**Background**

Stop-motion studios shoot one frame at a time. Between frames the camera moves a small step, settles and holds still, often for hours. Operators need a robotic camera crane arm that repeats a programmed move and travels between studios with its own base.

**Goals**

- Carry a 5 kg camera with its lens.
- Hold the camera at least 1.25 m out from the swing axis with the arm level. Bring the lens from 0.55 m (beside the base) to 1.7 m above the floor.
- Swing and pan through 300°, tilt and roll 80° each way, and turn an 84 mm focus ring through 100°.
- Speeds: swing 10°/s, arm 8°/s, pan, tilt and roll 20°/s, focus 30°/s.
- Return the lens to a position within 0.5 mm.
- If power fails or someone presses stop, the camera must not drop. The head must never strike the base.

**Constraints**

- It stands on the fleet's flight case, 1675 x 510 mm and 500 mm high. The deck may be cut. Four M10 inserts form a 480 x 290 mm rectangle centred across the case, the nearer pair 97 mm from one end.
- On the side away from the camera, nothing reaches more than 0.9 m from the swing axis.
- Complete with case and camera: 140 kg at most.
- Free-standing, it withstands a 150 N sideways push at 1.2 m height.
- Supply is 24 V DC, 100 W. An outside controller sends step and direction signals.
- Cameras have a flat base with a 1/4-20 thread.
- Indoor use, 10 to 35 °C.
- Twelve a year. Build cost is to stay under €16,000 each, with one-off tooling under €2,500.
- The maker is a small machine builder with general workshop equipment. Local suppliers offer welding, sheet work, foundry work, moulding, printing, extrusion, gear cutting, coating and electronics.

# The design

## What the arm has to hold

I allow 5 kg for the head and 3 kg for the nose that carries it. With the camera, 13 kg hangs at the end of the arm. A boom of 1045 mm and a nose of 380 mm, less 10 mm of pivot offset, put the pan axis 1415 mm from the swing axis.

The pivot stands 1250 mm above the floor. The lens hangs 196 mm below the nose pivot, so −35° brings it to 455 mm and +40° to 1726 mm.

Unbalanced, the end load alone puts 13 × 9.81 × 1.045 = 133 N m on the boom. A counterweight carries that, so the motor and its brake hold only a small remainder.

## Main choices

| Question | Chosen | Alternative, and why it loses |
|---|---|---|
| Keeping the head level | Parallelogram rod inside the boom | A motor at the nose must hold 42 N m. The head's reducers are rated at 7.7 N m, so it needs a much larger drive at the worst place for weight |
| Lifting the boom | Ball-screw jack in the pedestal | A strain-wave drive at the pivot for 80 N m is a large, costly unit |
| Swing | 10:1 gearbox, then 6:1 open gear | A direct gearbox passes all its play to the lens; the last stage divides it by six |
| Balance | One weight that slides | Loose discs get lost, and balance only in steps |
| Cables through pan | Leads wound like a clock spring | Slip rings add cost and contact noise |

The parallelogram also means the camera loads the boom as if it hung at the nose pivot: 10.3 N m per kg. The 31 kg weight balances 1 kg of camera by moving 33 mm (31 × 9.81 × 0.033 = 10 N m). Ticks on the tube mark each half kilogram. A lighter weight would need a longer tail; this one sweeps about 770 mm at its rearmost.

## Taking out the play

A step is useless if the joint floats afterwards, so the arm's joints are preloaded, or always loaded one way.

- **Boom.** The weight is set about 25 N m tail-heavy with the boom level, and an estimated 14 N m at −35°. Starting, stopping and drag need about 9 N m, so the jack always pulls.
- **Levelling rod.** The head's weight keeps it in tension: 42 / 0.052 = 0.8 kN when level and 1.1 kN at +40°. The 12 mm steel rod cannot buckle in that state.
- **Swing.** The pinion is split. Three 54 N springs at 19 mm radius press its halves on opposite flanks, which is 18 N m at the boom. Moving roughly 40 kg m² to 10°/s in half a second takes 14 N m.
- **Pivots.** Two tapered roller bearings, spread wide, carry the boom. A preloaded angular pair carries the nose, and a crossed-roller ring the swing.

## Does each drive have enough?

**Boom.** The worst case is a camera taken off with the weight set for 5 kg: about 76 N m level, and 56 N m at −35°, where the jack's lever shrinks to 40 mm. With starting and drag that is 65 N m against 80 rated at that lever. With the boom level the lever is 80 mm, and the drive gives twice as much. The 2 N m motor on a 4 mm lead can give 2π × 2 × 0.9 / 0.004 = 2.8 kN. Its brake holds 3.1 kN, which sizes the clevis, pins and posts.

**Swing.** To spare the supply, the motor gets 0.6 A of its 1 A: 0.6 × 1.3 × 60 = 47 N m before losses. I count on 27 rated and 39 peak, against the 14 N m for starting. The drag of the sealed ring and the gearbox comes on top, and is to be measured.

**Tilt.** The camera's 49 N at 30 mm and the roll drive's 15 N at 128 mm give 3.4 N m against 7.7 rated. Pan and roll need less torque, so all three use the same 0.2 N m hollow stepper and size 14 reducer. Pan and roll get 0.4 A of their 0.7 A, and there I count on 7.7 × 0.4 / 0.7 = 4.4 N m.

**Focus.** 0.03 × 14 × 122/40 = 1.28 N m before losses; I count on 0.5 rated.

## A boom that is stiff sideways

The 50 x 100 x 3 mm tube is stressed to only 6 MPa by the end load. Stiffness decides. The bare tube would bend 1.9 mm sideways under 130 N at its end. Flared 8 mm plates above and below hold the first 507 mm. If they were rigid, the remaining 538 mm would bend 0.3 mm. They also reach out to the wide-set pivot bearings.

The lower plate needs a window, because the pedestal's cheeks and the jack pass through it.

## Keeping the head off the case

Over the case the boom may go down only to −18°. There the roll drum, tilted straight down, still clears the deck by about 58 mm. A boom sensor and two swing sensors feed gates that block the swing and further lowering when the boom is low within 28° of the case's length. Buffers end the swing and boom travel; pins end pan, tilt and roll.

Boom, tilt and swing have power-off brakes. The boom's 2 N m brake holds 3.1 kN at the screw, and the tilt's 0.16 N m becomes 16 N m at the joint. The swing's, the same size as the boom's, sits on the back of its motor and holds 2 × 60 = 120 N m, a push of 85 N at the pan axis with the arm level. That puts 120 / 0.18 = 667 N on the gear's teeth, and the split pinion's springs add 3 × 54 × 19 / 30 = 103 N: about 180 MPa at their roots, little over half of what C45 bears.

## Materials and processes for twelve a year

The tooling limit rules out dies. Only the weights get patterns.

| Pieces | Material | Process | What it asks of the shape |
|---|---|---|---|
| Base, boom and nose plates | 6061-T6 | Laser, then drilled or milled | Flat outlines; seats cut afterwards |
| Cheeks, ribs, brackets, drums | 6061-T6 | Milled | Corners a cutter can reach; aligned bores in one set-up |
| Drum covers, flanges, caps | 6061-T6 | Turned | Spigot and seat in one chucking |
| Pedestal shells | 5052-H32, 4 mm | Laser and two bends | Two matching halves |
| Boom tube, nose sleeve | 6061-T6 box section | Sawn, milled | Rivet nuts in the thin wall |
| Head tubes | 6061-T4 | Bent over a mandrel | One 52 mm radius |
| Swing gear, pinions | C45 | Hobbed | Clear run-out for the hob |
| Shafts, rod, bushes | C45, 11SMnPb30 | Turned; rod sawn and tapped | Stock diameters |
| Push rod, eye pins | Stainless 303, 420 | Turned; pins then hardened | Plain shoulders and grooves |
| Weight halves | Cast iron | Sand-cast | Draft inside and out, one milled inner face |
| Lead guides, spool, casing, saddle | PA12 | Powder printing | Bell mouths and curved channels |
| Focus pinion, lever guides | Acetal | Turned; pinion hobbed | Simple rounds |

The cost aim also favours one drum for three axes, one eye pin for two joints, and catalogue rod ends and bushes. Motors, reducers, bearings, ball screw, brakes, sensors and connectors are bought.

## Routing cables past six moving axes

The fixed loom hangs in a loop inside the case and rises through the 50 mm swing bore, so a long length takes the twist. Its clip keeps pull off the sockets. The head cable climbs the pedestal in a bow, bends over a 35 mm radius saddle into the boom and leaves at the nose by a connector. Four 2.4 mm leads wind round the pan axis and drop through it. Separate leads of 2 and 3 mm run on to the drives beyond.

## Assembly and service

Base, ring and gear go together first and are bolted into the case. The swing drive then drops in from above, its 64 mm pinion through a 68 mm hole, and lifts out the same way. The jack is built on its bulkhead and the shells close round it. The boom is lowered over the cheeks and its shaft slid in. The nose and the three head drives are bench-built, and the drives are then hung one after another. The counterweight goes on after the camera. Until then the swing brake holds the boom along the case, for across it ((125 − 31) × 9.81 × 0.255 − 133 − 28 − 42) / 1.2 = 27 N tips the crane, the 28 N m being the boom's own front-heaviness. More than 85 N on the head would still turn it across, so a lock for the swing, or an order that fits the weight before the head, must be worked out before release. A vented hatch opens to the driver board.

## Check against the brief

- **Payload 5 kg:** the drive torques are enough; settling, and the reducers' bearings under the overhung head, are to be tested.
- **Reach 1.25 m:** met, 1.415 m.
- **Lens height:** met, 0.455 m beside the case to 1.73 m.
- **Travel:** met. Swing and pan 340°, tilt and roll ±90°, focus 120°. At full tilt the roll drive passes the pan drive by only about 3 mm. To roll freely, a camera must stay within about 95 mm of the roll axis on the tilt drive's side. The wound leads' life is to be tested.
- **Speeds:** to be tested under load. The fastest motor, in the head, turns at 20 × 101 / 6 = 337 rpm.
- **Repeat within 0.5 mm:** to be tested, and so is the drift over hours of holding with warm motors. Only the boom motor has an encoder; the other axes count steps, and focus has no home sensor.
- **No drop:** boom, tilt and swing are braked. Pan and roll are not, so their coasting and roll's hold with an off-centre camera are to be tested.
- **Head off the case:** missed as an absolute. The interlock blocks powered moves, and the swing's brake, once closed, ends a coast from 10°/s within 0.3°; its delay in closing is to be tested. But with the boom low, a push on the head of more than 85 N can still turn it into the case. While the drives are on and the brake is open, the motor alone holds only 47 / 1.415 = 33 N. A stop that by itself bars the low boom from the case is to be worked out.
- **Tail 0.9 m:** met, 0.77 m.
- **Mass 140 kg:** met by estimate, 122 kg; with a 5 kg camera, about 125 kg. How that travels between studios is still to be settled: the model has no wheels or handles.
- **150 N push:** met. With the camera off and the weight set for 5 kg, the tail side is about 58 N m too heavy, so (1180 × 0.255 − 58) / 1.2 = 200 N tips it with the boom across the case. That margin is modest; on a busy set the case should be weighted.
- **24 V, 100 W:** not shown yet. The budget comes to 99.6 W, but on estimated currents. With every motor at its full current and three brakes, the rails would come to 4.65 A or 112 W. Of that the boom's motor takes 2 A, and the other five take 1.8 A for 3.5 A in their windings. With the swing set to 0.6 A and pan and roll to 0.4 A, the windings carry 2.5 A, and all drives take 2 + 1.8 × 2.5 / 3.5 = 3.3 A. The brakes add 0.6 A, logic and sensors 0.25 A: 4.15 A in all. Normal draw is to be measured, and the speeds tested at these settings; above 100 W, the drivers must be set lower still.
- **Indoor, 10 to 35 °C:** board temperature behind its vents is to be tested.
- **Case, camera and controller:** met. Four M10 screws meet the inserts, a 1/4-20 screw holds the camera on a flat plate, and the drivers take step and direction signals.
- **Cost:** not costed. Before release the build must be priced against €16,000, and the tooling, with the weights' patterns, against €2,500. The jack, shared drums, stock parts and lack of dies serve it.

Two more weak spots. Near +55° the lower plate would pass the pedestal by only 5 to 6 mm. So the boom's range ends at 40°, still lifting the lens to 1250 + 1045 × sin 40° − 196 = 1726 mm, and a 31.5 mm block under the tube meets the buffer at 40.5°. The gap behind the pedestal is then about 49 mm, still too little for a hand, and the window's sides pass the cheeks by 5 mm at every angle. This remains a pinch point, so people must stay out of the sweep. A soft skirt must close the plate's window round the pedestal; how it folds through 75° of travel, clear of the jack and with a way out for the warm air, is to be worked out.

The jack's 8 mm pin would free the boom if it broke. The brake's 3.1 kN bends it with 1.55 kN × 11.75 mm = 18 N m, which is 362 MPa, about where soft 420 steel yields. The pin is therefore hardened and tempered to about 50 HRC, and yields only above 1000 MPa.

The model that follows has neither the skirt nor the stop that bars the low boom from the case. Both hold up its release, and so do the swing lock or new order of assembly, and the pricing, called for above.

design.py (build123d, millimetres) builds the pieces and their assembly, and ends with product, the parts list, where each made piece names the folder of its shop programs. Its other words: bodies: what moves as one, the first standing still; joins: how the copies of a body hold; joints: a tree, each at 0 in the pose drawn; loops: pins that close a linkage; couples: gears, screws, belts and cables; springs: their two ends; cables: drawn only; order: each copy with the way it comes from, and how far; show: about six seconds of the product at work; window: a spring in windows of both bodies; carries: the load of its use; yearly: how many are made in a year; spec: the ratings, loads, sizes and flows of such a product; drives: what moves each axis; tools: tool points with their payload; unit: two parts of one bought reducer or screw. Part 1 of 5:

FILE: design.py
"""Motion-control camera crane: swing, boom, levelled nose, and a pan, tilt and roll head with a focus drive."""

import functools
import math
from collections import defaultdict

from build123d import *


# ---- Axes, as posed
DECK = 500  # top of the case
CASE_TURN = 66  # the case's length, from +x
PIVOT_Y, PIVOT_Z = 10, 1250
BOOM_ANGLE, BOOM_LENGTH = 14, 1045
LEVEL_ARM = 52  # short side of the levelling parallelogram
NOSE_REACH = 380
PAN_TURN, TILT_TURN = -8, 3
TILT_OUT, TILT_DROP = 177, 197  # tilt drum, from the pan drum
ROLL_BACK = 128  # roll drum, behind the pan axis; at full tilt it passes 3 under the pan drum's lead guide
LENS_RISE = 12  # the lens, above the roll axis

# ---- Case
CASE_FROM, CASE_TO, CASE_WIDTH = -1310, 365, 510
CASE_LENGTH, CASE_MIDDLE = CASE_TO - CASE_FROM, (CASE_FROM + CASE_TO) / 2
PLYWOOD, TRIM, TRIM_LEG = 12, 2, 35
CASE_BOLT_Z, CASE_BOLTS, CASE_END_BOLTS = 405, (-745, -455, -165, 165, 455, 745), (-167, 0, 167)
CATCH_Z, CATCH_PITCH = 462, 625
BEARERS, BEARER_WIDTH = (-212, 268), 44

# ---- Base and swing drive
BASE_FROM, BASE_TO, BASE_WIDTH, BASE_T = -228, 284, 370, 15
BASE_BOLTS = [(a, b) for a in BEARERS for b in (-145, 145)]
RING_BORE, RING_SPLIT, RING_D, RING_H, RING_SINK = 130, 168, 205, 25, 3
RING_INNER_PCD, RING_OUTER_PCD, RING_BOLTS = 145, 188, 12
RING_Z = DECK - RING_SINK
DISC_D, DISC_Z, DISC_H, DISC_FLOOR, DISC_SKIRT_R, SWING_BORE = 304, 510, 23, 10, 142, 50
DISC_DOWELS = [(-48, 0), (48, 0)]
SWING_RANGE, SWING_OVERRUN, OVER_CASE = 170, 1.5, 28  # each way from the case's length: the range, the way on to the buffers, and the sector in which the head can meet the case
STOP_ANGLE, STOP_R, STOP_W, STOP_T, STOP_H, STOP_FOOT, STOP_SCREW_PITCH = 225, 113.5, 18, 8, 21, (56, 8), 40
STOP_PAD = (12, 8)  # height and thickness of its buffers: they take 1 kN at 10 degrees a second, and 3 kN at 30
SENSOR_R, SENSOR_GAP, FLAG_R, FLAG_FILLET = 132, 2, 126, 8.5
SWING_SENSORS = {"swing home": (-15, 1, (196, 10)), "swing side": (135, -1, (-100, 168))}  # angle, the side of the case on which the flag covers it, and its lead's hole
SWING_MODULE, SWING_TEETH, PINION_TEETH, GEARBOX_RATIO = 2, 180, 30, 10
SWING_BACKLASH, PINION_KEYWAY = 0.08, (5, 9.3)  # DIN 6885 keyway: width, and its floor from the axis
SWING_CENTRES, MOTOR_ANGLE = SWING_MODULE * (SWING_TEETH + PINION_TEETH) / 2, -23
GEAR_T, GEAR_BORE, GEAR_BOLTS, HUB_H = 12, 100, 6, 16
PINION_T, PINION_HUB, PINION_BUSH, PINION_PLAY = 8, 24, (27, 7), 0.1  # each half of the split pinion
SCISSOR_R, SCISSOR_ANGLES, SCISSOR_WIND, SCISSOR_POCKET = 19, (60, 180, 300), 0.2, (9.2, 3.2)  # its springs; the gear winds them on by SCISSOR_WIND
COIL_D, COIL_WIRE, COIL_TURNS, COIL_FREE, COIL_FITTED = 6, 1, 6, 17, 13  # 54 N each: 100 N on the teeth, 18 N m on the boom
GEAR_Z = RING_Z - HUB_H - GEAR_T
GEARBOX_SIDE, GEARBOX_H, GEARBOX_PILOT, GEARBOX_PCD, GEARBOX_SHAFT, ADAPTER_H = 62, 66, 50, 70, 14, 36
GEARBOX_FOOT, FLUTE_TOP, ADAPTER_PLUG = 9, 36, (-9, 91)
MOTOR_PLATE_D, MOTOR_PLATE_T, MOTOR_PLATE_PCD, PINION_WAY = 100, 8, 84, 68  # the drive lifts out from above, pinion and all
NEMA23_SIDE, NEMA23_HOLES, NEMA23_PILOT, NEMA23_SHAFT = 57, 47.14, 38.1, 8
BELL_H, STACK_H, SHAFT_FLAT = 14, 35, 0.5
SOCKET_BOX_AT, SOCKET_BOX = (216, 98), (60, 126, 58)
SOCKET_BOX_SCREWS = [(a, b) for a in (-18, 18) for b in (-57, 57)]
SUPPLY_SOCKET, SIGNAL_SOCKET, REMOTE_SOCKET, SOCKET_Z, BUTTON_B = (16, -36), (23, -5), (12, 30), 28, 30
MOTOR_LEAD_HOLE, LEAD_HOLE_D = (193, -20), 12
SENSOR_BLOCK, SENSOR_PITCH = (30, 16, 12), 18
SWING_LEADS = {"swing side": (3, 31), "stop": (5, 78), "swing motor": (5, 142), "supply": (6, 216), "swing home": (3, 269), "signal": (7, 330)}  # diameter, and angle in the loom
LOOM_D, LOOM_AT, LOOM_CLIP_DROP, LOOM_CLIP_T, LOOM_CLIP_REACH, LOOM_LOW = 16, (212, 35), 95, 1.5, 16, 30  # the loom hangs down to LOOM_LOW: 1 m of it takes the swing's twist
HANGER_W, HANGER_FOOT, HANGER_H, HANGER_SCREWS = 28, 24, 90, [(-8, 16), (8, 16)]

# ---- Pedestal
FOOT_Z, TOP_Z, SEAM = DISC_Z + DISC_H, 1098, 0.5
FOOT_HALF, TOP_HALF = (102, 100), (61, 68)
SHELL_T, SHELL_BEND, SHELL_LIP, LIP_PLAY = 4, 5, 20, 0.3
SHELL_ROWS = [(545, 5, 35), (810, 4, 34), (1088, 3, 33)]  # height, screws a face, pitch
WINDOW_Y, WINDOW_Z, WINDOW = 6, 856, (76, 46)
FOOT_T, FOOT_FLOOR, FOOT_RIM = 20, 10, 16
HATCH, HATCH_COVER, HATCH_T, HATCH_SCREWS = (112, 150), (130, 178), 2, [(x, y) for x in (-45, 45) for y in (-82, 82)]  # in the back
BULKHEAD_Z, BULKHEAD_T, CABLE_WAY, CABLE_WAY_D = 802, 16, (-57, 0), 20
RISING_LEADS = {"head": (10, CABLE_WAY[0], 3), "boom home": (3, CABLE_WAY[0], -6)}  # diameter, and place in that cable way
BLOCK_Z, BLOCK_FRONT_Z, BLOCK_TOP_Z, BLOCK_GAP, BLOCK_BACK = 1078, 1137, 1155, 28, 58
BUFFER_AT, BUFFER_PIN, BUFFER_D = (48, 1121), 10, 20  # the boom stop under the tube meets it at 40.5 degrees
CHEEK_X, CHEEK_T, CHEEK_R = 45, 16, 36
SET_SCREW_ANGLE = -2  # within 10 degrees of square to the cheek's back edge; a driver reaches it between the flared plates
CHEEK_SCREWS, CHEEK_DOWEL = [(-37, 1143), (37, 1143)], (-47, 1125)
BOOM_SENSOR, SENSOR_SPACER = (-35, 1202), 6  # across 2 mm, the tube's side covers it from -18 degrees down
SHAFT_D, SHAFT_HALF, JOURNAL_D, COLLAR_D = 36, 115, 30, 44
SHAFT_THREAD, SHAFT_PITCH, SHAFT_RELIEF, SHAFT_RELIEF_D, SHAFT_THREAD_END, PRELOAD_NUT_X, PRELOAD_NUT_W = 35, 1.5, (63, 66), 32.5, 82, 72, 11  # on the left
KEY_W, KEY_H, KEY_LENGTH, KEY_TOP, KEY_X = 10, 8, 22, 21, 49.5  # DIN 6885 key, in the right cheek
KEYWAY_TOP, SHAFT_PLAY = KEY_TOP + 0.3, 0.02  # the shaft is ground to g6 and slides in
LEVER_W, LEVER_HUB, LEVER_SCREW_ANGLE, LEVER_RECESS = 24, 25, -64, 2
GUIDE_D, GUIDE_PRESS, GUIDE_PLAY = 42, 0.1, 0.4  # two bushes in the tube's walls hold the lever in line until the shaft is in
PANEL_Y, PANEL_T, PANEL_BEND, PANEL_SCREWS, STANDOFF_D, STANDOFF_H = 40, 3, 4, [(-22, 56), (22, 56)], 4.2, 10
BOARD, BOARD_T, BOARD_Z = (130, 120), 1.6, 675
BOARD_HOLES = [(x, y) for x in (-60, 0, 60) for y in (-55, 55)]
LOWER_PLUGS = {"swing motor": 49.5, "supply": 38, "stop": 24, "swing side": 9, "signal": -24, "swing home": -50}  # along the board's edges
UPPER_PLUGS = {"boom motor": -38, "head": 24.5, "boom home": 51}
HEAD_PLUG_PEGS = [(UPPER_PLUGS["head"] + x * 28.7 / 2, 54.85) for x in (-1, 1)]  # Micro-Fit 3.0 header, 24 poles

# ---- Screw jack
TRUNNION_Y, TRUNNION_Z, TRUNNION_D = 2, 925, 10
JACK_PIN = (-72, -46)  # on the boom, from the pivot
JACK_SIZE, JACK_TOP, JACK_FOOT = (62, 60), 8, -58
BUSH_D, BUSH_LENGTH, BUSH_FLANGE, BUSH_FLANGE_T, TRUNNION_PLAY = 14, 10, 18, 2, 0.1  # ISO 2795 flanged bush; its length includes the flange
POST_X, POST_T, POST_SCREW_PITCH = JACK_SIZE[0] / 2 + TRUNNION_PLAY + BUSH_FLANGE_T, 12, 30
THRUST_D, THRUST_W, THRUST_SHOULDER, CAP_D, CAP_PCD, CAP_T, CAP_NIP = 30, 14, 26, 59, 47, 5, 0.1  # the bearing stands proud, so the cap clamps it
SCREW_D, SCREW_LEAD, SCREW_TOP = 12, 4, 183  # ball screw SFU1204
NUT_H, NUT_FLANGE, NUT_FLANGE_T, NUT_FLATS, NUT_PCD = 35, 42, 8, 30, 32
CAP_BORE, CAP_RELIEF, NUT_BUFFER = 16, (25, 1), (28, 4)  # the ball nut meets the buffer at -36.7 degrees
BOOM_MOTOR_H, BRAKE_H, DRIVER_H = 76, 35, 22
PUSH_D, PUSH_LENGTH, PUSH_END, PUSH_BUSH = 16, 194, 10, (10, 12)  # to its pin, and past it
PUSH_BORE, PUSH_HOLLOW = SCREW_D + 0.5, 136
EYE_PIN, EYE_W, EYE_RIM_W, EYE_SHANK, FEMALE_SHANK = 8, 12, 9, 42, 36  # rod ends M8, ISO 12240-4
EYE_TO_ROD, ROD_END_THREAD, FORK_HALF, CLEVIS_HALF = 30, 18, 21, 36

# ---- Boom: y back from the pivot, z up from it
TUBE_W, TUBE_H, TUBE_WALL, TUBE_CORNER, TUBE_RISE = 50, 100, 3, 0.5, 18
TUBE_FROM, TUBE_TO = -979, 680
TUBE_TOP, TUBE_BOTTOM = TUBE_RISE + TUBE_H / 2, TUBE_RISE - TUBE_H / 2
PLATE_T, PLATE_TIP, PLATE_TIP_HALF, PLATE_HALF, PLATE_END = 8, -507, 35, 121, 222
PLATE_WINDOW, TUBE_WINDOW = (66, -145, 171), (21, -33, 42)
SIDE_FROM, SIDE_TO, SIDE_T, SIDE_SCREWS = -62, 50, 24, (-42, 38)
SIDE_X, SIDE_DOWELS = PLATE_HALF - SIDE_T, (-24, 20)
TAPER_D, TAPER_W, TAPER_SHOULDER, CAGE_ROOM, NILOS_T = 55, 17, 49, 4, 0.3  # bearing 32006 X and its abutment sizes
ROW_X, RIVET_NUTS, RIVET_HEAD = 14, {5: (7, 13), 8: (11, 17)}, 1.5  # hole and length, by thread
FRONT_ROWS, CLEVIS_ROWS, REAR_ROWS, NOSE_ROWS = (-470, -380, -290, -200), (JACK_PIN[0] - 28, JACK_PIN[0] + 28), (185, 208), (-964, -908)
SLEEVE_W, SLEEVE_H, SLEEVE_WALL, SLEEVE_END, SLEEVE_R = 67, 117, 8, -889, 38
SLEEVE_PINS, SLEEVE_HOLE = [(-968, -18), (-898, 54)], (-1005, 24)
WEIGHT_FROM, WEIGHT_BEVEL, WEIGHT_TO, WEIGHT_HALF, WEIGHT_SLOT = 361, 420, 650, 97, 26
WEIGHT_BOTTOM, WEIGHT_TOP, WEIGHT_NOSE_HALF, WEIGHT_NOSE_DROP, KEEL_T = -65, 98, 47, 19, 20
WEIGHT_BOLTS, WEIGHT_TIE_DROP, WEIGHT_CLAMPS, WEIGHT_KEEPER, WEIGHT_SLIDE = (435, 535, 635), 14, (470, 560), 480, (-50, 100)
GIB_T, GIB_OVER, GIB_RECESS, GIB_PLAY = 6, 25, 2, 1
HOLLOW = [(425, -23), (634, -23), (634, 73), (425, 73)]  # cast into each half
HOLLOW_DEPTH, HOLLOW_R, HOLLOW_FILLET, HOLLOW_DRAFT, WEIGHT_DRAFT = 53, 8, 5, 2, 1
SCALE_PER_KG, SCALE_ZERO, SCALE_TICKS, TICK_LENGTHS, TICK_W, TICK_DEPTH = 33, WEIGHT_FROM - 66, 10, (30, 14), 1, 0.3  # a tick for each half kg of camera, read at the weight's nose
TAIL_STOP_Y, TAIL_STOP_THREAD = 300, 16
BOOM_STOP_Y, BOOM_STOP, BOOM_STOP_SCREWS = 112.5, (50, 50, 31.5), [(0, 98), (0, 127)]  # the buffer meets it between its screws
SADDLE_AT, SADDLE_R, SADDLE_W, SADDLE_RIM = (-36, -57), 35, 16, 3  # the head cable bends round this centre into the tube's window
SADDLE_REACH, SADDLE_TAB, SADDLE_PLAY, SADDLE_TIE_ANGLE, SADDLE_TIE_R = -51, 3, 0.3, 45, 24

# ---- Nose: from its pivot, level
NOSE_HALF, NOSE_FROM, NOSE_TO, NOSE_Z, NOSE_T = 57, -297, -105, 3, 12
PAN_PLATE_T, PAN_PLATE_TO = 10, -235
PAN_PLATE_Z = NOSE_Z + NOSE_T
RIB_T, RIB_FRONT = 12, -315
RIB_X = FORK_HALF - RIB_T
RIB_SCREWS, LAP_SCREWS, LAP_X = (-210, -165, -120), (-282, -250), 42
AXLE_D, AXLE_BEARING_D, AXLE_BEARING_W, AXLE_CAP_D, AXLE_CAP_T, AXLE_THREAD = 17, 35, 10, 36, 6, 14
AXLE_HALF, AXLE_SPIGOT, EYE_BUSH_D = 31, 22, 12
AXLE_SHOULDER, RIB_SPACER_BORE, RIB_SPACER_SPIGOT, RIB_SPACER_PLAY = 30, 24, 1.5, 0.8  # the ribs' bore behind the bearings, and the spacer that it centres
HEAD_SOCKET_Y, HEAD_SOCKET_Z, HEAD_SOCKET_D, HEAD_SOCKET_L, HEAD_PLUG_L = -227, 44, 15, 47, 45  # on the left rib
HEAD_LEAD_D, HEAD_LEAD_PITCH = 2.4, 2.5  # the head's four leads, bonded one above the other in the spiral
SPOOL_R, SPIRAL_R, SPIRAL_QUARTERS = 18.5, 36.5, 13  # 0.5 m of them lets the spool turn 420 degrees
SPOOL_LIFT, SPOOL_FLOOR, SPOOL_TOP, SPOOL_BEND, SPOOL_WAY, SPOOL_BELL, SPOOL_KEY = 0.3, 1.4, 11.6, 7.8, 3.4, 6, (2.5, 3)
CASING_H, CASING_WALL, CASING_SNOUT, CASING_EAR, CASING_PCD = 13.2, 1.3, 32, 3.5, 86
RIB_SLOT, CLIP_SCREW, CLIP_T = (-160, -76, 16), (-205, 30), 1
STUD_FROM, STUD_LENGTH, NOSE_EYE_TO_ROD = 24, 36, 46  # from the levelling rod's front eye
PIN_END, CLIP_GROOVE_D, CLIP_GROOVE_W = 3, 6, 0.8  # for a DIN 6799 clip

# ---- Head drums: z along the axis toward the output, y along the lug
DRUM_D, DRUM_BACK, DRUM_FRONT, OUTPUT_Z = 84, -20, 18.5, 26
LUG_T, LUG_END, TUBE_SEAT, LUG_SCREWS = 25, 66, 42, [(-11, 57), (11, 57)]
ARM_D, ARM_WALL, ARM_PITCH, ARM_BEND, ARM_PLAY = 19, 2, 60, 52, 0.2
TIE_OUT, TIE_DROP, TIE_W, TIE_T = 122, 68, 3.6, 1.2  # cable ties round the pan tubes
SLIT, SLIT_DEPTH, RELIEF, RELIEF_HALF = 5, 22, 4, 37  # a relief cut across the slit's root frees the clamp's jaw
WAVE_D, WAVE_Z, WAVE_RING_H, WAVE_FACE, WAVE_RATIO = 70, 2.5, 14, 20, 100  # flat strain-wave unit, size 14
WAVE_OUTER_PCD, WAVE_INNER_PCD, WAVE_OUTPUT_D = 64, 43, 49
WAVE_PILOT, WAVE_HUB_PCD, WAVE_HUB_Z, WAVE_HUB_T, WAVE_HUB_D = 11, 17, 13, 5, 23  # its wave generator, as sold: four M3 screws round the bore
BACK_O_RING, FRONT_O_RING, SQUEEZE, LIP_SEAL, LIP_SEAL_Z = (53, 1.5), (37, 1), 0.22, (17, 4), 20.5  # they keep the reducer's grease in
STATOR_D, STATOR_Z, STATOR_H = 57, -16.5, 12
ROTOR_BORE, ROTOR_HOLLOW, ROTOR_BEARING_D, ROTOR_BEARING_W, ROTOR_SHOULDER, ROTOR_BEARINGS = 15, 9, 24, 5, 21, (-22.5, -3.5)  # bearings 6802
COVER_T, COVER_PCD, COVER_RECESS, SPRING_H = 6, 72, 0.5, 0.6
GUIDE_BOSS, GUIDE_ROOM, GUIDE_TOP, GUIDE_SEAT_Z, GUIDE_BELL = 10.8, 12, -15, -19.5, 6  # the lead guide's boss reaches into the rotor shaft, so the leads bend early
GUIDE_FLANGE, GUIDE_FLANGE_T, GUIDE_FLOOR, GUIDE_RING, GUIDE_TUNNEL, GUIDE_ROOF = 50, 2, -26.4, (22, 29, 35), 5.2, 1
PAN_LEAD_ANGLE = 150  # the pan drum's guide points at the junction box, the roll drum's along its lug
STOP_PIN_R, STOP_PIN_ANGLES, STOP_PIN_PROUD, HALL_ANGLE = 38.5, (80, 280), 3, 90  # the pan drum has the first pin only
STOP_GROOVE, LAND_ANGLE, LAND_HALF = (5, 3.5), 180, 8.5  # the land in the flange's groove meets a pin 3 degrees past each end of the range
TILT_BRAKE_D, TILT_BRAKE_H, TILT_BRAKE_PCD, TILT_BRAKE_SHAFT, TILT_BRAKE_HUB = 48, 14, 42, 14, 6
NOTCH_W, NOTCH_Z, LEAD_X, LEAD_Z = 10, -13.5, 2.8, -15.5  # the leads leave under the cover, along the lug
FLANGE_D, FLANGE_PILOT, FLANGE_PILOT_H, PAN_PILOT_H, OUTPUT_GRIP = 90, 20, 6, 2, 7
CABLE_TUBE_D, CABLE_TUBE_WALL, PRINT_PLAY = 8, 0.5, 0.3
LEAD_WAY = CABLE_TUBE_D - 2 * CABLE_TUBE_WALL
OUTPUT_ANGLES, FLANGE_ANGLES = (0, 45, 135, 180, 225, 315), (90, 270)
BRACKET_Z = 56
BRACKET_SCREWS = [(x, y) for x in (-33, 33) for y in (-12, 12)]
JUNCTION_Y, JUNCTION_Z, JUNCTION = 36, -9, (62, 42, 26)
HEAD_WIRES = [f"{axis}_{wire}" for axis in ("FOCUS", "ROLL", "PAN", "TILT") for wire in ("A1", "A2", "B1", "B2")] + ["PAN_HOME", "RETURN", "SHUTTER", "BRAKES", "ROLL_HOME", "GND", "TILT_HOME", "SENSORS"]
JUNCTION_MOUNTS, JUNCTION_LID_T = [(24, -8), (24, 0)], 2
JUNCTION_BOARD, JUNCTION_BOARD_Z, JUNCTION_BOARD_PITCH, JUNCTION_PLUG_Z = (54, 23), 7, 46, 13
JUNCTION_PLUGS = {"head": (0, 0), "pan motor": (4.5, -7.5), "tilt motor": (13.5, -7.5), "roll motor": (-4.5, -7.5), "focus motor": (-13.5, -7.5),
                  "pan home": (-15, 7.5), "tilt home": (15, 7.5), "roll home": (7.5, 7.5), "tilt brake": (0, 7.5), "shutter": (-7.5, 7.5)}
JUNCTION_WALL, JUNCTION_FLOOR = 2.5, 3
GLAND_X, GLAND_W, GLAND_Z = -10, 24, 17  # a notch in the lower wall, which the lid shuts
GLAND_LEADS = {**{f"head {k + 1}": (HEAD_LEAD_D, -0.5 - 3.6 * k, 19.5) for k in range(4)}, "focus motor": (2, -16, 19.5), "shutter": (2, -19.5, 19.5),
               "tilt motor": (3, -2, 23.5), "roll motor": (3, -6, 23.5), "tilt home": (2, -10.5, 23.5), "roll home": (2, -14.5, 23.5), "tilt brake": (2, -18.5, 23.5)}
FLOOR_HOLE, FLOOR_HOLE_D, FLOOR_LEADS = (-16, -14), 8, {"pan motor": (3, -14.6, -14), "pan home": (2, -17.8, -14)}  # diameter and place

# ---- Camera cradle: x along the lens, from where the head's axes meet
ROD_D, ROD_BORE, ROD_PITCH, ROD_DROP, ROD_FRONT, ROD_BLOCK_T = 15, 9, 60, 43, 38, 16  # rods of 15 at 60 centres; they carry the camera plate and the focus drive only
ROD_BACK = OUTPUT_Z - ROLL_BACK
SEAT_DROP, SEAT_X, SEAT, SEAT_SCREWS = 29, -60, (44, 84, 26), (-14, 14)  # a flat seat for an ISO 1222 camera base
FOCUS_MODULE, LENS_TEETH, FOCUS_TEETH, FOCUS_ANGLE = 0.8, 122, 40, -32  # cine lens gear standard
FOCUS_CENTRES = FOCUS_MODULE * (LENS_TEETH + FOCUS_TEETH) / 2
FOCUS_GEAR_X, FOCUS_GEAR_T, FOCUS_HUB, FOCUS_RING_D, FOCUS_BACKLASH = 26, 8, 7, 84, 0.04
FOCUS_BRACKET_X, FOCUS_BRACKET_T, FOCUS_PILOT, FOCUS_PCD, FOCUS_SHAFT, FOCUS_SLIT = 14, 10, 12, 22, 6, 3
LENS_FRONT, LENS_D, CAMERA_BACK, CAMERA_SIDE = 74, 80, -81, 60

# ---- ISO metric screws: pitch, clearance hole, cap head, counterbore, key
PITCH = {2.5: 0.45, 3: 0.5, 4: 0.7, 5: 0.8, 6: 1, 8: 1.25, 10: 1.5}
CLEARANCE = {2.5: 2.9, 3: 3.4, 4: 4.5, 5: 5.5, 6: 6.6, 8: 9, 10: 11}
CAP_HEAD = {2.5: 4.5, 3: 5.5, 4: 7, 5: 8.5, 6: 10, 8: 13, 10: 16}
COUNTERBORE = {3: 6.5, 4: 8, 5: 10, 6: 11, 8: 15, 10: 18}
HEX_KEY = {2.5: 2, 3: 2.5, 4: 3, 5: 4, 6: 5, 8: 6, 10: 8}
SUNK_HEAD = 2.24  # ISO 10642 head, in diameters
LEAD_IN, FIT, GLUE = 0.5, 0.03, 0.05
WIDE_FIT, RUBBER_GRIP = 0.15, 0.4  # play of milled pilots over 100 across; oversize of grommets
ON_BASE = (Align.CENTER, Align.CENTER, Align.MIN)


# ================================================================ Sketches and holes

def polar(r, angle):
    return r * math.cos(math.radians(angle)), r * math.sin(math.radians(angle))


def circle_of(pcd, count, start=0):
    return [polar(pcd / 2, start + k * 360 / count) for k in range(count)]


def around(*circles):
    """The face inside a taut line round circles (x, y, r), counter-clockwise; r = 0 is a corner, r < 0 a hollow."""
    tangents = []
    for (x0, y0, r0), (x1, y1, r1) in zip(circles, circles[1:] + circles[:1]):
        out = math.atan2(y1 - y0, x1 - x0) - math.acos((r0 - r1) / math.hypot(x1 - x0, y1 - y0))
        normal = Vector(math.cos(out), math.sin(out))
        tangents.append((Vector(x0, y0) + normal * r0, Vector(x1, y1) + normal * r1))
    edges = []
    for (a, b), (c, _) in zip(tangents, tangents[1:] + tangents[:1]):
        edges.append(Edge.make_line(a, b))
        if (c - b).length > 1e-6:
            edges.append(Edge.make_tangent_arc(b, b - a, c))
    return Face(Wire(edges))


def rounded(*corners):
    """A polygon through corners (x, y) or (x, y, radius), counter-clockwise."""
    circles = []
    for before, (x, y, *radius), after in zip(corners[-1:] + corners[:-1], corners, corners[1:] + corners[:1]):
        here, r = Vector(x, y), radius[0] if radius else 0
        back, on = (Vector(*before[:2]) - here).normalized(), (Vector(*after[:2]) - here).normalized()
        centre = here + (back + on) * (r / abs(on.cross(back).Z) if r else 0)
        circles.append((centre.X, centre.Y, math.copysign(r, on.cross(back).Z)))
    return around(*circles)


def section(*corners):
    """Half the section of a round piece, through corners (diameter, z) or (diameter, z, chamfer)."""
    points = []
    for before, (d, z, *broken), after in zip(corners[-1:] + corners[:-1], corners, corners[1:] + corners[:1]):
        here = Vector(d / 2, 0, z)
        ways = [(Vector(c[0] / 2, 0, c[1]) - here).normalized() for c in (before, after)]
        points += [here + way * broken[0] for way in ways] if broken else [here]
    return Face(Wire.make_polygon(points))


def gear(module, teeth, backlash):
    """An involute gear of 20 degrees, with a tooth on +x."""
    pitch = module * teeth / 2
    base, root, tip = pitch * math.cos(math.radians(20)), pitch - 1.25 * module, pitch + module
    involute = lambda r: math.degrees(math.sqrt((r / base) ** 2 - 1) - math.acos(base / r))
    half = lambda r: math.degrees((math.pi * module / 2 - backlash) / 2 / pitch) + involute(pitch) - involute(max(r, base))
    edges = []
    for k in range(teeth):
        at, step = k * 360 / teeth, 360 / teeth
        flank = lambda side, radii: [polar(r, at + side * half(r)) for r in radii]
        edges += [Edge.make_three_point_arc(*flank(-1, (root, pitch, tip))),
                  Edge.make_three_point_arc(polar(tip, at - half(tip)), polar(tip, at), polar(tip, at + half(tip))),
                  Edge.make_three_point_arc(*flank(1, (tip, pitch, root))),
                  Edge.make_line(polar(root, at + half(root)), polar(root, at + step - half(root)))]
    return Face(Wire(edges))


def facing(origin, way):
    """A place whose z points out of a face, along way."""
    return Plane(origin, z_dir=way).location


def at_height(z, points, way=1):
    """Places on a level face that looks up, or down."""
    return [Pos(x, y, z) * Rot(0 if way > 0 else 180, 0, 0) for x, y in points]


def on_side(x, points, way=1):
    """Places (y, z) on a face that looks along +x, or -x."""
    return [Pos(x, y, z) * Rot(0, 90 * way, 0) for y, z in points]


def radial(x, r, angle):
    """A place that looks away from the x axis, at an angle from +y toward +z."""
    return facing((x, *polar(r, angle)), (0, *polar(1, angle)))


def sink(places, *steps):
    """Cuts a round hole into each place, through steps (diameter, depth)."""
    cutter = Solid.revolve(section((0, 0.1), (steps[0][0], 0.1), *((d, -depth) for d, depth in steps), *([(0, -steps[-1][1])] if steps[-1][0] else [])), 360, Axis.Z)
    add([cutter.moved(place) for place in places], mode=Mode.SUBTRACT)


def drilled(places, d, depth):
    sink(places, (d, depth))


def seat(places, d, depth, point=False):
    """A bore that fits, with a lead-in; point: it is blind and ends in the drill's cone."""
    sink(places, (d + 2 * LEAD_IN, 0), (d, LEAD_IN), (d, depth), *([(0, depth + 0.3 * d)] if point else []))


def bearing_seat(places, d, width, shoulder, depth):
    """For an outer ring: N7, or M7 for a thin one; the bore inside its shoulder goes on to depth."""
    d -= 0.02 if d > 30 else 0.01
    sink(places, (d + 2 * LEAD_IN, 0), (d, LEAD_IN), (d, width), (shoulder, width), (shoulder, depth))


def tapped(places, size, depth, pitch=None):
    """A blind thread, drilled three pitches deeper."""
    pitch = pitch or PITCH[size]
    core, floor = round(size - pitch + 0.01, 1), depth + 3 * pitch
    sink(places, (size, depth), (core, depth), (core, floor), (0, floor + 0.3 * core))


def tapped_through(places, size, depth):
    sink(places, (size, depth))


def cleared(places, size, depth):
    sink(places, (CLEARANCE[size], depth))


def countersunk(places, size, depth):
    head, hole = SUNK_HEAD * size, CLEARANCE[size]
    sink(places, (head, 0), (hole, (head - hole) / 2), (hole, depth))


def counterbored(places, size, bore, depth):
    sink(places, (COUNTERBORE[size], bore), (CLEARANCE[size], bore), (CLEARANCE[size], depth))


def revolved(*corners):
    with BuildPart() as piece:
        revolve(section(*corners), Axis.Z)
    return piece.part


def ring(bore, outside, height, edge=0.3, z=0):
    return revolved((bore, z, edge), (outside, z, edge), (outside, z + height, edge), (bore, z + height, edge))


# ================================================================ Standard parts

def make_screw(standard, size, length):
    """ISO 4762 cap, ISO 7380 button, ISO 10642 countersunk or ISO 4026 set screw."""
    d, cap, key = size, CAP_HEAD[size], HEX_KEY[size]
    head, key = {"ISO4762": ([(d, 0), (cap, 0), (cap, d, 0.1 * d), (0, d)], key),
                 "ISO7380": ([(d, 0), (1.9 * d, 0), (1.9 * d, 0.1 * d), (1.5 * d, 0.35 * d), (0.9 * d, 0.55 * d), (0, 0.55 * d)], 0.65 * d),
                 "ISO10642": ([(d, (1 - SUNK_HEAD) * d / 2), (SUNK_HEAD * d, 0), (0, 0)], 0.65 * d),
                 "ISO4026": ([(d, 0), (0, 0)], 0.5 * d)}[standard]
    with BuildPart() as screw:
        revolve(section((0, -length), (d, -length, 0.1 * d), *head), Axis.Z)
        with BuildSketch(Plane.XY.offset(head[-1][1])):
            RegularPolygon(key / 2, 6, major_radius=False)
        extrude(amount=-0.45 * d, mode=Mode.SUBTRACT)
    return screw.part


def make_thin_nut(size, flats, height=None):
    with BuildPart() as nut:
        with BuildSketch():
            RegularPolygon(flats / 2, 6, major_radius=False)
            Circle(size / 2, mode=Mode.SUBTRACT)
        extrude(amount=height or size / 2)
    return nut.part


def make_pin(d, length):
    return revolved((0, 0), (d, 0, 0.1 * d), (d, length, 0.1 * d), (0, length))


def make_washer(bore, outside, thickness):
    return revolved((bore, 0), (outside, 0), (outside, thickness), (bore, thickness))


def make_race(bore, outside, width, inner, gap=0.4):
    """One ring of a sealed ball bearing."""
    split = bore + 0.32 * (outside - bore)
    return ring(bore, split, width, 0.2) if inner else ring(split + gap, outside, width, 0.2)


def make_taper_cone():
    return revolved((JOURNAL_D, 0, 1), (46, 0), (50, 4), (43, TAPER_W), (JOURNAL_D, TAPER_W, 1))


def make_nilos_ring():
    """Clamped behind the cone; its lip runs on the cup's face."""
    return revolved((JOURNAL_D + 0.1, -NILOS_T), (47.1, -NILOS_T), (53.6, 3.95), (52.9, 3.95), (46.8, 0), (JOURNAL_D + 0.1, 0))


def make_preload_nut():
    with BuildPart() as nut:
        add(ring(SHAFT_THREAD, 50, PRELOAD_NUT_W, LEAD_IN))
        with PolarLocations(25, 4):
            Box(4, 5, PRELOAD_NUT_W, align=ON_BASE, mode=Mode.SUBTRACT)
    return nut.part


def make_rivet_nut(size):
    """Countersunk, as set in the tube's wall; its head is flush with z = 0."""
    d, length = RIVET_NUTS[size]
    return revolved((size + 0.4, 0), (d + 2 * RIVET_HEAD, 0), (d, -RIVET_HEAD), (d, -TUBE_WALL), (d + 2.5, -TUBE_WALL), (d + 2.5, -TUBE_WALL - 1.5), (d, -TUBE_WALL - 2), (d, -length, LEAD_IN),
                    (size, -length), (size, -TUBE_WALL - 2), (size + 0.4, -TUBE_WALL - 2))


def make_o_ring(bore, cord):
    with BuildPart() as seal:
        Torus((bore + cord) / 2, cord / 2)
    return seal.part


def make_taper_cup():
    return revolved((50.1, 4), (TAPER_D, 4, 0.5), (TAPER_D, TAPER_W, 1), (43.1, TAPER_W))


def make_key(width, height, length):
    """DIN 6885 A, lying on z = 0 along x."""
    with BuildPart() as key:
        with BuildSketch():
            SlotOverall(length, width)
        extrude(amount=height)
    return key.part


def make_e_clip():
    with BuildPart() as clip:
        with BuildSketch():
            Circle(6)
            Circle(3, mode=Mode.SUBTRACT)
            Rectangle(12, 5.2, align=(Align.MIN, Align.CENTER), mode=Mode.SUBTRACT)
        extrude(amount=0.7)
    return clip.part


def make_rod_end(female=False):
    """The eye's axis is z, the shank points along +x."""
    male_shank = [(8, 8), (8, EYE_SHANK, 0.8), (0, EYE_SHANK)]
    female_shank = [(9, 8), (12.5, 14), (12.5, FEMALE_SHANK - 5), (16, FEMALE_SHANK - 5), (16, FEMALE_SHANK), (8, FEMALE_SHANK), (8, FEMALE_SHANK - 16), (0, FEMALE_SHANK - 16)]
    with BuildPart() as eye:
        Cylinder(12, EYE_RIM_W)
        add(Rot(0, 90, 0) * revolved((0, 8), *(female_shank if female else male_shank)))
        Sphere(8, mode=Mode.SUBTRACT)
    return eye.part


def make_rod_end_ball():
    with BuildPart() as ball:
        Sphere(7.97)
        Box(20, 20, EYE_W, mode=Mode.INTERSECT)
        Cylinder(EYE_PIN / 2, 20, mode=Mode.SUBTRACT)
    return ball.part


def make_grommet(hole, length, leads, centre=(0, 0)):
    """Its flange on z = 0, its body below; leads: (diameter, x, y)."""
    d = hole + RUBBER_GRIP
    with BuildPart() as grommet:
        revolve(section((0, -length), (d, -length, 0.5), (d, 0), (hole + 2, 0), (hole + 2, 1.5, 0.5), (0, 1.5)), Axis.Z)
        for lead, x, y in leads:
            drilled(at_height(1.5, [(x - centre[0], y - centre[1])]), lead, length + 2)
    return grommet.part


def make_p_clip(d, thickness, reach, size):
    """Round z; its doubled tab lies toward -y, on a wall at +x, with its screw so far from the middle."""
    wall = d / 2 + thickness
    with BuildPart() as clip:
        with BuildSketch():
            Circle(wall)
            with Locations((wall, 0)):
                Rectangle(2 * thickness, reach + 6, align=(Align.MAX, Align.MAX))
            Circle(d / 2, mode=Mode.SUBTRACT)
        extrude(amount=6, both=True)
        cleared(on_side(wall, [(-reach, 0)]), size, 2 * thickness)
    return clip.part


def make_home_sensor():
    with BuildPart() as sensor:
        with BuildSketch():
            RectangleRounded(*SENSOR_BLOCK[:2], 2)
        extrude(amount=SENSOR_BLOCK[2])
        counterbored(at_height(SENSOR_BLOCK[2], circle_of(SENSOR_PITCH, 2)), 3, 4, SENSOR_BLOCK[2])
    return sensor.part


def make_socket(thread):
    """A keyed round panel socket: its flange on z = 0, its thread through the panel."""
    with BuildPart() as socket:
        revolve(section((0, -14), (thread, -14, 0.5), (thread, 0), (thread + 5, 0), (thread + 5, 3), (thread, 3), (thread, 14, 0.5), (thread - 4, 14), (thread - 4, 5), (0, 5)), Axis.Z)
        with Locations((thread / 2 - 2.5, 0, 5)):
            Box(2, 2, 8, align=ON_BASE)
    return socket.part


def flatted(shaft, d, start):
    """A motor's shaft with its flat on +x, from start to the end."""
    with BuildPart() as piece:
        add(shaft)
        with Locations((d - SHAFT_FLAT, 0, start)):
            Box(d, d, 30, align=ON_BASE, mode=Mode.SUBTRACT)
    return piece.part


def make_stop_button():
    return revolved((0, -40), (20, -40), (20, -14), (22, -14), (22, 0), (29, 0), (29, 7), (16, 9), (16, 14), (32, 14), (32, 19), (22, 23), (0, 24))


# ================================================================ Case (bought, with its deck cut out to order)
# The deck is a lid on the six catches, and lifts for work on the swing gear; it is drawn as one with the shell

def make_case_shell():
    length, width, height = CASE_LENGTH - 2 * TRIM, CASE_WIDTH - 2 * TRIM, DECK - 2 * TRIM
    with BuildPart() as shell:
        with Locations((CASE_MIDDLE, 0, DECK / 2)):
            Box(length, width, height)
            Box(length - 2 * PLYWOOD, width - 2 * PLYWOOD, height - 2 * PLYWOOD, mode=Mode.SUBTRACT)
        with BuildSketch(Plane.XY.offset(DECK)), Locations(((BASE_FROM + BASE_TO) / 2, 0)):
            RectangleRounded(BASE_TO - BASE_FROM + 2, BASE_WIDTH + 2, 11)
        extrude(amount=-BASE_T, mode=Mode.SUBTRACT)
        with Locations([(a, 0, (DECK - BASE_T + CASE_BOLT_Z - 15) / 2) for a in BEARERS]):
            Box(BEARER_WIDTH, width - PLYWOOD, DECK - BASE_T - CASE_BOLT_Z + 15)
        drilled(at_height(DECK - BASE_T, BASE_BOLTS), 10, 32)
    return shell.part


def make_case_trim():
    band = DECK - TRIM_LEG
    corners = [(CASE_MIDDLE + a * CASE_LENGTH / 2, b * CASE_WIDTH / 2, a, b) for a in (-1, 1) for b in (-1, 1)]
    with BuildPart() as trim:
        with Locations((CASE_MIDDLE, 0, DECK / 2)):
            Box(CASE_LENGTH, CASE_WIDTH, DECK)
        fillet(trim.edges().group_by(Axis.Z)[-1], 4)
        for z in (band + 2, band + 15):  # beads of the lid extrusion
            with Locations((CASE_MIDDLE, 0, z)):
                Box(CASE_LENGTH + 2, CASE_WIDTH + 2, 3)
        with Locations([(x - a * (TRIM_LEG / 2 - 1.5), y - b * (TRIM_LEG / 2 - 1.5), 0) for x, y, a, b in corners]):
            Box(TRIM_LEG + 1, TRIM_LEG + 1, DECK - 5, align=ON_BASE)
        with Locations([(x - a * 28.5, y - b * 28.5, band + 4) for x, y, a, b in corners]):  # corner braces
            Box(63, 63, 22, align=ON_BASE)
        with Locations([(x - a * along, y + b * out, z) for x, y, a, b in corners for along, out, z in ((32, 1, 480), (50, 1, 480), (24, 0, 414), (24, 0, 250), (24, 0, 86))]):
            Sphere(4.5)
        with Locations((CASE_MIDDLE, 0, DECK / 2)):
            Box(CASE_LENGTH - 2 * TRIM, CASE_WIDTH - 2 * TRIM, DECK - 2 * TRIM, mode=Mode.SUBTRACT)
            Box(CASE_LENGTH + 20, CASE_WIDTH - 2 * TRIM_LEG, DECK - 2 * TRIM_LEG, mode=Mode.SUBTRACT)
            Box(CASE_LENGTH - 2 * TRIM_LEG, CASE_WIDTH + 20, DECK - 2 * TRIM_LEG, mode=Mode.SUBTRACT)
            Box(CASE_LENGTH - 2 * TRIM_LEG, CASE_WIDTH - 2 * TRIM_LEG, DECK + 20, mode=Mode.SUBTRACT)
    return trim.part


def make_case_catch():
    """z points out of the plywood, y up; its upper half lies over the trim."""
    with BuildPart() as catch:
        with BuildSketch(Plane.XY.offset(TRIM + 1)):
            RectangleRounded(80, 33, 2)
        extrude(amount=2)
        with Locations((0, -7, 0)):
            Box(74, 16, TRIM + 1, align=ON_BASE)
        with Locations([(0, y, TRIM + 3) for y in (-6, 8)]):
            Cylinder(4, 40, rotation=(0, 90, 0))
        with Locations([(x, y, TRIM + 3) for x in (-31, 31) for y in (-11, 11)]):
            Cone(4.5, 2.5, 2.5, align=ON_BASE)
        with Locations((0, 11, 0)):
            Box(80, 18, TRIM + 1, align=ON_BASE, mode=Mode.SUBTRACT)
    return catch.part


def make_case_bolt():
    return revolved((0, 0), (18, 0), (18, 2), (13, 2), (13, 7), (9, 10), (0, 11))


# ================================================================ Base and swing drive

MOTOR_AT = polar(SWING_CENTRES, MOTOR_ANGLE)
GEARBOX_SCREWS, MOTOR_PLATE_SCREWS = circle_of(GEARBOX_PCD, 4, 45), circle_of(MOTOR_PLATE_PCD, 4)
BOX_SCREWS = [(SOCKET_BOX_AT[0] + a, SOCKET_BOX_AT[1] + b) for a, b in SOCKET_BOX_SCREWS]
SWING_HOME = CASE_TURN - 90  # the boom lies along the case
SENSOR_PLACES = {plug: Rot(0, 0, angle) * Pos(SENSOR_R, 0) * Rot(0, 0, 90 * side) for plug, (angle, side, _) in SWING_SENSORS.items()}  # x toward the lead
SENSOR_SCREWS, SENSOR_LEAD_HOLES = circle_of(SENSOR_PITCH, 2), [hole for *_, hole in SWING_SENSORS.values()]
STOP_PLACE, STOP_SCREWS = Rot(0, 0, STOP_ANGLE) * Pos(STOP_R, 0) * Rot(0, 0, 90), circle_of(STOP_SCREW_PITCH, 2)
HANGER_PLACE = Pos(LOOM_AT[0] + LOOM_CLIP_REACH, LOOM_AT[1] - LOOM_D / 2 - LOOM_CLIP_T, -BASE_T) * Rot(180, 0, 0)
IN_LOOM = {plug: polar((LOOM_D - d) / 2, angle) for plug, (d, angle) in SWING_LEADS.items()}
RING_INNER_HOLES, RING_OUTER_HOLES = circle_of(RING_INNER_PCD, RING_BOLTS, 15), circle_of(RING_OUTER_PCD, RING_BOLTS)


def make_base_plate():
    """z = 0 is its top, flush with the deck."""
    with BuildPart() as plate:
        with BuildSketch():
            with Locations(((BASE_FROM + BASE_TO) / 2, 0)):
                RectangleRounded(BASE_TO - BASE_FROM, BASE_WIDTH, 10)
            Circle(RING_SPLIT / 2 + 2, mode=Mode.SUBTRACT)
            with Locations(SOCKET_BOX_AT):
                SlotOverall(90, 26, rotation=90, mode=Mode.SUBTRACT)
        extrude(amount=-BASE_T)
        seat([Pos()], RING_D + WIDE_FIT, RING_SINK)
        seat(at_height(0, [MOTOR_AT]), MOTOR_PLATE_D, MOTOR_PLATE_T)
        drilled(at_height(0, [MOTOR_AT]), PINION_WAY, BASE_T)
        tapped_through(at_height(-MOTOR_PLATE_T, [(MOTOR_AT[0] + a, MOTOR_AT[1] + b) for a, b in MOTOR_PLATE_SCREWS]), 5, BASE_T)
        tapped_through(at_height(-RING_SINK, RING_OUTER_HOLES), 6, BASE_T)
        tapped_through([STOP_PLACE * Pos(at) for at in STOP_SCREWS], 6, BASE_T)
        tapped([place * Pos(at) for place in SENSOR_PLACES.values() for at in SENSOR_SCREWS], 3, 9.5)
        tapped_through([HANGER_PLACE * Pos(at) for at in HANGER_SCREWS], 5, BASE_T)
        countersunk(at_height(0, BASE_BOLTS), 10, BASE_T)
        seat(at_height(0, [MOTOR_LEAD_HOLE, *SENSOR_LEAD_HOLES]), LEAD_HOLE_D, BASE_T)
        countersunk(at_height(-BASE_T, BOX_SCREWS, -1), 4, BASE_T)
    return plate.part


def make_motor_plate():
    """Flush in the base plate; the open mesh is greased through the hole under it."""
    with BuildPart() as plate:
        add(ring(GEARBOX_PILOT, MOTOR_PLATE_D - FIT, MOTOR_PLATE_T, LEAD_IN, -MOTOR_PLATE_T))
        countersunk(at_height(0, MOTOR_PLATE_SCREWS), 5, MOTOR_PLATE_T)
        countersunk(at_height(-MOTOR_PLATE_T, GEARBOX_SCREWS, -1), 5, MOTOR_PLATE_T)
    return plate.part


def make_slewing_ring(inner):
    with BuildPart() as race:
        if inner:
            add(ring(RING_BORE, RING_SPLIT - 0.2, RING_H, LEAD_IN))
            tapped_through(at_height(RING_H, RING_INNER_HOLES), 6, RING_H)
        else:
            add(ring(RING_SPLIT + 0.2, RING_D, RING_H, LEAD_IN))
            counterbored(at_height(RING_H, RING_OUTER_HOLES), 6, 6.5, RING_H)
    return race.part

def make_swing_disc():
    """Under it, a flag covers one sensor or the other while the boom is clear of the case, and a dog meets the stop's buffers flat on."""
    floor, land, spigot, flag = DISC_H - DISC_FLOOR, RING_Z + RING_H - DISC_Z, RING_BORE - WIDE_FIT, DECK + SENSOR_BLOCK[2] + SENSOR_GAP - DISC_Z
    on_disc = CASE_TURN - SWING_HOME
    ends = [angle + on_disc - side * OVER_CASE - 180 * (1 - side) for angle, side, _ in SWING_SENSORS.values()]
    short = math.radians(180 - SWING_RANGE - SWING_OVERRUN)
    flank = [(r, r * math.tan(short) - (STOP_T / 2 + STOP_PAD[1]) / math.cos(short)) for r in (STOP_R - STOP_W / 2, STOP_R + STOP_W / 2)]
    with BuildPart() as disc:
        revolve(section((SWING_BORE, land - 4, 1), (spigot, land - 4, LEAD_IN), (spigot, land), (RING_SPLIT - 4, land), (RING_SPLIT - 4, floor), (2 * FLAG_R, floor), (2 * FLAG_R, flag),
                        (2 * DISC_SKIRT_R, flag), (2 * DISC_SKIRT_R, 0), (DISC_D, 0), (DISC_D, DISC_H, 1), (SWING_BORE, DISC_H, 1)), Axis.Z)
        with BuildSketch(Plane.XY.offset(flag)) as beside_flag:
            Circle(DISC_SKIRT_R)
            Polygon((0, 0), *(polar(DISC_D, angle) for angle in (ends[1], sum(ends) / 2, ends[0])), align=None, mode=Mode.SUBTRACT)
            fillet(beside_flag.vertices().filter_by(lambda corner: abs(corner.Y) > 1), FLAG_FILLET)
            Circle(RING_D / 2, mode=Mode.SUBTRACT)
        extrude(amount=floor - flag, mode=Mode.SUBTRACT)
        with BuildSketch(), Locations(Rot(0, 0, STOP_ANGLE - 180 + on_disc)):
            Polygon(*((r, -half) for r, half in flank), *flank[::-1], align=None)
        extrude(amount=floor)
        cleared(at_height(DISC_H, RING_INNER_HOLES), 6, DISC_H)
        seat(at_height(DISC_H, DISC_DOWELS), 6, 8.5, point=True)
    return disc.part


def make_swing_stop():
    """x along the dog's way; a buffer is glued to each side of its upright."""
    length, thickness = STOP_FOOT
    with BuildPart() as stop:
        Box(length, STOP_W, thickness, align=ON_BASE)
        Box(STOP_T, STOP_W, STOP_H, align=ON_BASE)
        countersunk(at_height(thickness, STOP_SCREWS), 6, thickness)
    return stop.part


def make_stop_pad():
    with BuildPart() as pad:
        Box(STOP_PAD[1], STOP_W, STOP_PAD[0], align=(Align.MIN, Align.CENTER, Align.MAX))
    return pad.part


def make_loom_hanger():
    """Its foot on z = 0, under the base plate; it holds the loom's fixed end, so no pull or twist reaches the sockets."""
    with BuildPart() as hanger:
        with BuildSketch(Plane.YZ):
            add(rounded((0, 0, PANEL_BEND + PANEL_T), (HANGER_FOOT, 0), (HANGER_FOOT, PANEL_T), (PANEL_T, PANEL_T, PANEL_BEND), (PANEL_T, HANGER_H), (0, HANGER_H)))
        extrude(amount=HANGER_W / 2, both=True)
        cleared(at_height(PANEL_T, HANGER_SCREWS), 5, PANEL_T)
        cleared([facing((0, 0, LOOM_CLIP_DROP - BASE_T), (0, -1, 0))], 5, PANEL_T)
    return hanger.part


def make_gear_hub():
    upper, lower = RING_BORE - FIT, GEAR_BORE - FIT
    with BuildPart() as hub:
        revolve(section((80, -6, 1), (lower, -6, LEAD_IN), (lower, 0), (RING_SPLIT - 6, 0, LEAD_IN), (RING_SPLIT - 6, HUB_H, LEAD_IN), (upper, HUB_H), (upper, HUB_H + 4, LEAD_IN), (80, HUB_H + 4, 1)), Axis.Z)
        cleared(at_height(HUB_H, circle_of(RING_INNER_PCD, GEAR_BOLTS)), 6, HUB_H)
    return hub.part


def make_swing_gear(teeth=True):
    with BuildPart() as wheel:
        with BuildSketch():
            add(gear(SWING_MODULE, SWING_TEETH, SWING_BACKLASH)) if teeth else Circle(SWING_MODULE * (SWING_TEETH + 2) / 2)
            with PolarLocations(126, 9):
                Circle(37, mode=Mode.SUBTRACT)
        extrude(amount=GEAR_T)
        seat(at_height(GEAR_T, [(0, 0)]), GEAR_BORE, GEAR_T)
        cleared(at_height(GEAR_T, circle_of(RING_INNER_PCD, GEAR_BOLTS)), 6, GEAR_T)
    return wheel.part


SCISSOR_TURN = math.degrees((2 * SWING_BACKLASH - 0.02) / (SWING_MODULE * PINION_TEETH))  # each half turns so far, onto its own flank of the gear


def pinion_half(z, bore, thickness, way, teeth):
    """way = 1: its springs push it counter-clockwise; their pockets lie in its face at height z."""
    width, depth = SCISSOR_POCKET
    with BuildPart() as half:
        with BuildSketch():
            add(gear(SWING_MODULE, PINION_TEETH, SWING_BACKLASH)) if teeth else Circle(SWING_MODULE * (PINION_TEETH + 2) / 2)
        extrude(amount=thickness)
        with BuildSketch(Plane.XY.offset(z)), Locations([Rot(0, 0, angle - way * SCISSOR_TURN) * Pos(SCISSOR_R, -way * SCISSOR_WIND / 2) for angle in SCISSOR_ANGLES]):
            RectangleRounded(width, COIL_FITTED + SCISSOR_WIND, 1.6)
        extrude(amount=way * depth, mode=Mode.SUBTRACT)
        if way > 0:
            revolve(section((0, -PINION_T), (PINION_HUB - FIT, -PINION_T, LEAD_IN), (PINION_HUB - FIT, 0), (0, 0)), Axis.Z)
        seat(at_height(thickness, [(0, 0)]), bore, 2 * PINION_T)
    return half.part


def make_swing_pinion(teeth=True):
    """The keyed half; the loose half rides on its hub, in a bush."""
    with BuildPart() as pinion:
        add(pinion_half(0, GEARBOX_SHAFT, PINION_T, 1, teeth))
        if teeth:
            Box(*PINION_KEYWAY[::-1], 2 * PINION_T, align=(Align.MIN, Align.CENTER, Align.CENTER), mode=Mode.SUBTRACT)
    return pinion.part


def make_loose_pinion(teeth=True):
    return pinion_half(PINION_T - PINION_PLAY, PINION_BUSH[0], PINION_T - PINION_PLAY, -1, teeth)


def make_pinion_spring():
    return make_washer(COIL_D - 2 * COIL_WIRE, COIL_D, COIL_FITTED)


PINION_Z = GEAR_Z + GEAR_T / 2 - DECK  # where its halves meet, from the gearbox's flange


def square_case(side, corner, z, height, bore):
    """A length of motor or gearbox housing."""
    with BuildPart() as case:
        with BuildSketch(Plane.XY.offset(z)) as outline:
            Rectangle(side, side)
            chamfer(outline.vertices(), corner)
            Circle(bore / 2, mode=Mode.SUBTRACT)
        extrude(amount=height)
    return case.part


def make_swing_gearbox():
    with BuildPart() as box:
        add(square_case(GEARBOX_SIDE, 4, 0, GEARBOX_H, 40))
        add(make_washer(20.2, GEARBOX_PILOT - FIT, 9).moved(Pos(0, 0, -5)))
        with BuildSketch(Plane.XY.offset(GEARBOX_FOOT)), GridLocations(GEARBOX_SIDE - 3, GEARBOX_SIDE - 3, 2, 2):  # flutes over its threads
            RectangleRounded(20, 20, 5)
        extrude(amount=FLUTE_TOP - GEARBOX_FOOT, mode=Mode.SUBTRACT)
        tapped_through(at_height(0, GEARBOX_SCREWS, -1), 5, GEARBOX_FOOT)
    return box.part


ADAPTER_PLUG_AT = facing((ADAPTER_PLUG[0], 1 - GEARBOX_SIDE / 2, ADAPTER_PLUG[1]), (0, -1, 0))


def make_swing_adapter():
    with BuildPart() as adapter:
        add(square_case(GEARBOX_SIDE - 2, 3, GEARBOX_H, ADAPTER_H, 30))
        drilled([ADAPTER_PLUG_AT], 7, 2)
    return adapter.part


def make_adapter_plug():
    """Over the motor shaft's clamp screw."""
    with BuildPart() as plug:
        revolve(section((0, -2), (7, -2), (7, 0.5, LEAD_IN), (0, 0.5)), Axis.Z)
        with BuildSketch(Plane.XY.offset(0.5)):
            RegularPolygon(1.5, 6, major_radius=False)
        extrude(amount=-1.5, mode=Mode.SUBTRACT)
    return plug.part


def make_swing_output():
    end, shoulder = PINION_Z - PINION_T + 0.5, PINION_Z + PINION_T
    with BuildPart() as shaft:
        revolve(section((0, end), (GEARBOX_SHAFT, end, LEAD_IN), (GEARBOX_SHAFT, shoulder), (20, shoulder), (20, 4.2), (39.6, 4.2), (39.6, 50), (0, 50)), Axis.Z)
        with Locations((6.5, 0, PINION_Z)):  # its key
            Box(5, 5, 2 * PINION_T - 3)
        drilled(at_height(end, [(0, 0)], -1), 5, 14)
    return shaft.part


MOTOR_Z = GEARBOX_H + ADAPTER_H
SWING_BRAKE_Z = MOTOR_Z + 2 * BELL_H + STACK_H
MOTOR_LEAD_Z, MOTOR_SOCKET = MOTOR_Z + 1.5 * BELL_H + STACK_H, (16, 8, 7)


def make_motor_bell():
    return square_case(NEMA23_SIDE, 4, 0, BELL_H, NEMA23_SHAFT + 0.2)


def make_motor_socket():
    """Keyed, with the lead's plug in it"""
    with BuildPart() as socket:
        Box(*MOTOR_SOCKET, align=ON_BASE)
        with Locations((0, MOTOR_SOCKET[1] / 2, 2)):
            Box(6, 2, MOTOR_SOCKET[2] - 2, align=ON_BASE)
    return socket.part


def make_motor_stack():
    return square_case(NEMA23_SIDE - 1, 7, 0, STACK_H, 36)


def make_swing_rotor():
    low, high = MOTOR_Z + BELL_H + 0.2, MOTOR_Z + BELL_H + STACK_H - 0.2
    return revolved((0, 50.5), (NEMA23_SHAFT, 50.5), (NEMA23_SHAFT, low), (35.6, low), (35.6, high), (NEMA23_SHAFT, high), (NEMA23_SHAFT, SWING_BRAKE_Z + 16, LEAD_IN), (0, SWING_BRAKE_Z + 16))


def make_socket_box():
    depth, length, height = SOCKET_BOX
    with BuildPart() as box:
        with BuildSketch():
            RectangleRounded(depth, length, 4)
        extrude(amount=height)
        with BuildSketch():
            RectangleRounded(depth - 12, length - 24, 8.5)
        extrude(amount=height - 6, mode=Mode.SUBTRACT)
        tapped(at_height(0, SOCKET_BOX_SCREWS, -1), 4, 12)
        for thread, b in (SUPPLY_SOCKET, SIGNAL_SOCKET, REMOTE_SOCKET):
            tapped_through(on_side(depth / 2, [(b, SOCKET_Z)]), thread, 12)
        drilled(at_height(height, [(0, BUTTON_B)]), 22.3, 6)  # IEC 60947-5-1 panel hole
    return box.part


# ================================================================ Pedestal

def pedestal_half(z, inset=0):
    """Half the width and depth of the pedestal at height z, inset from its skin."""
    slopes = [(foot - top) / (TOP_Z - FOOT_Z) for foot, top in zip(FOOT_HALF, TOP_HALF)]
    return [foot - slope * (z - FOOT_Z) - inset * math.hypot(1, slope) for foot, slope in zip(FOOT_HALF, slopes)]
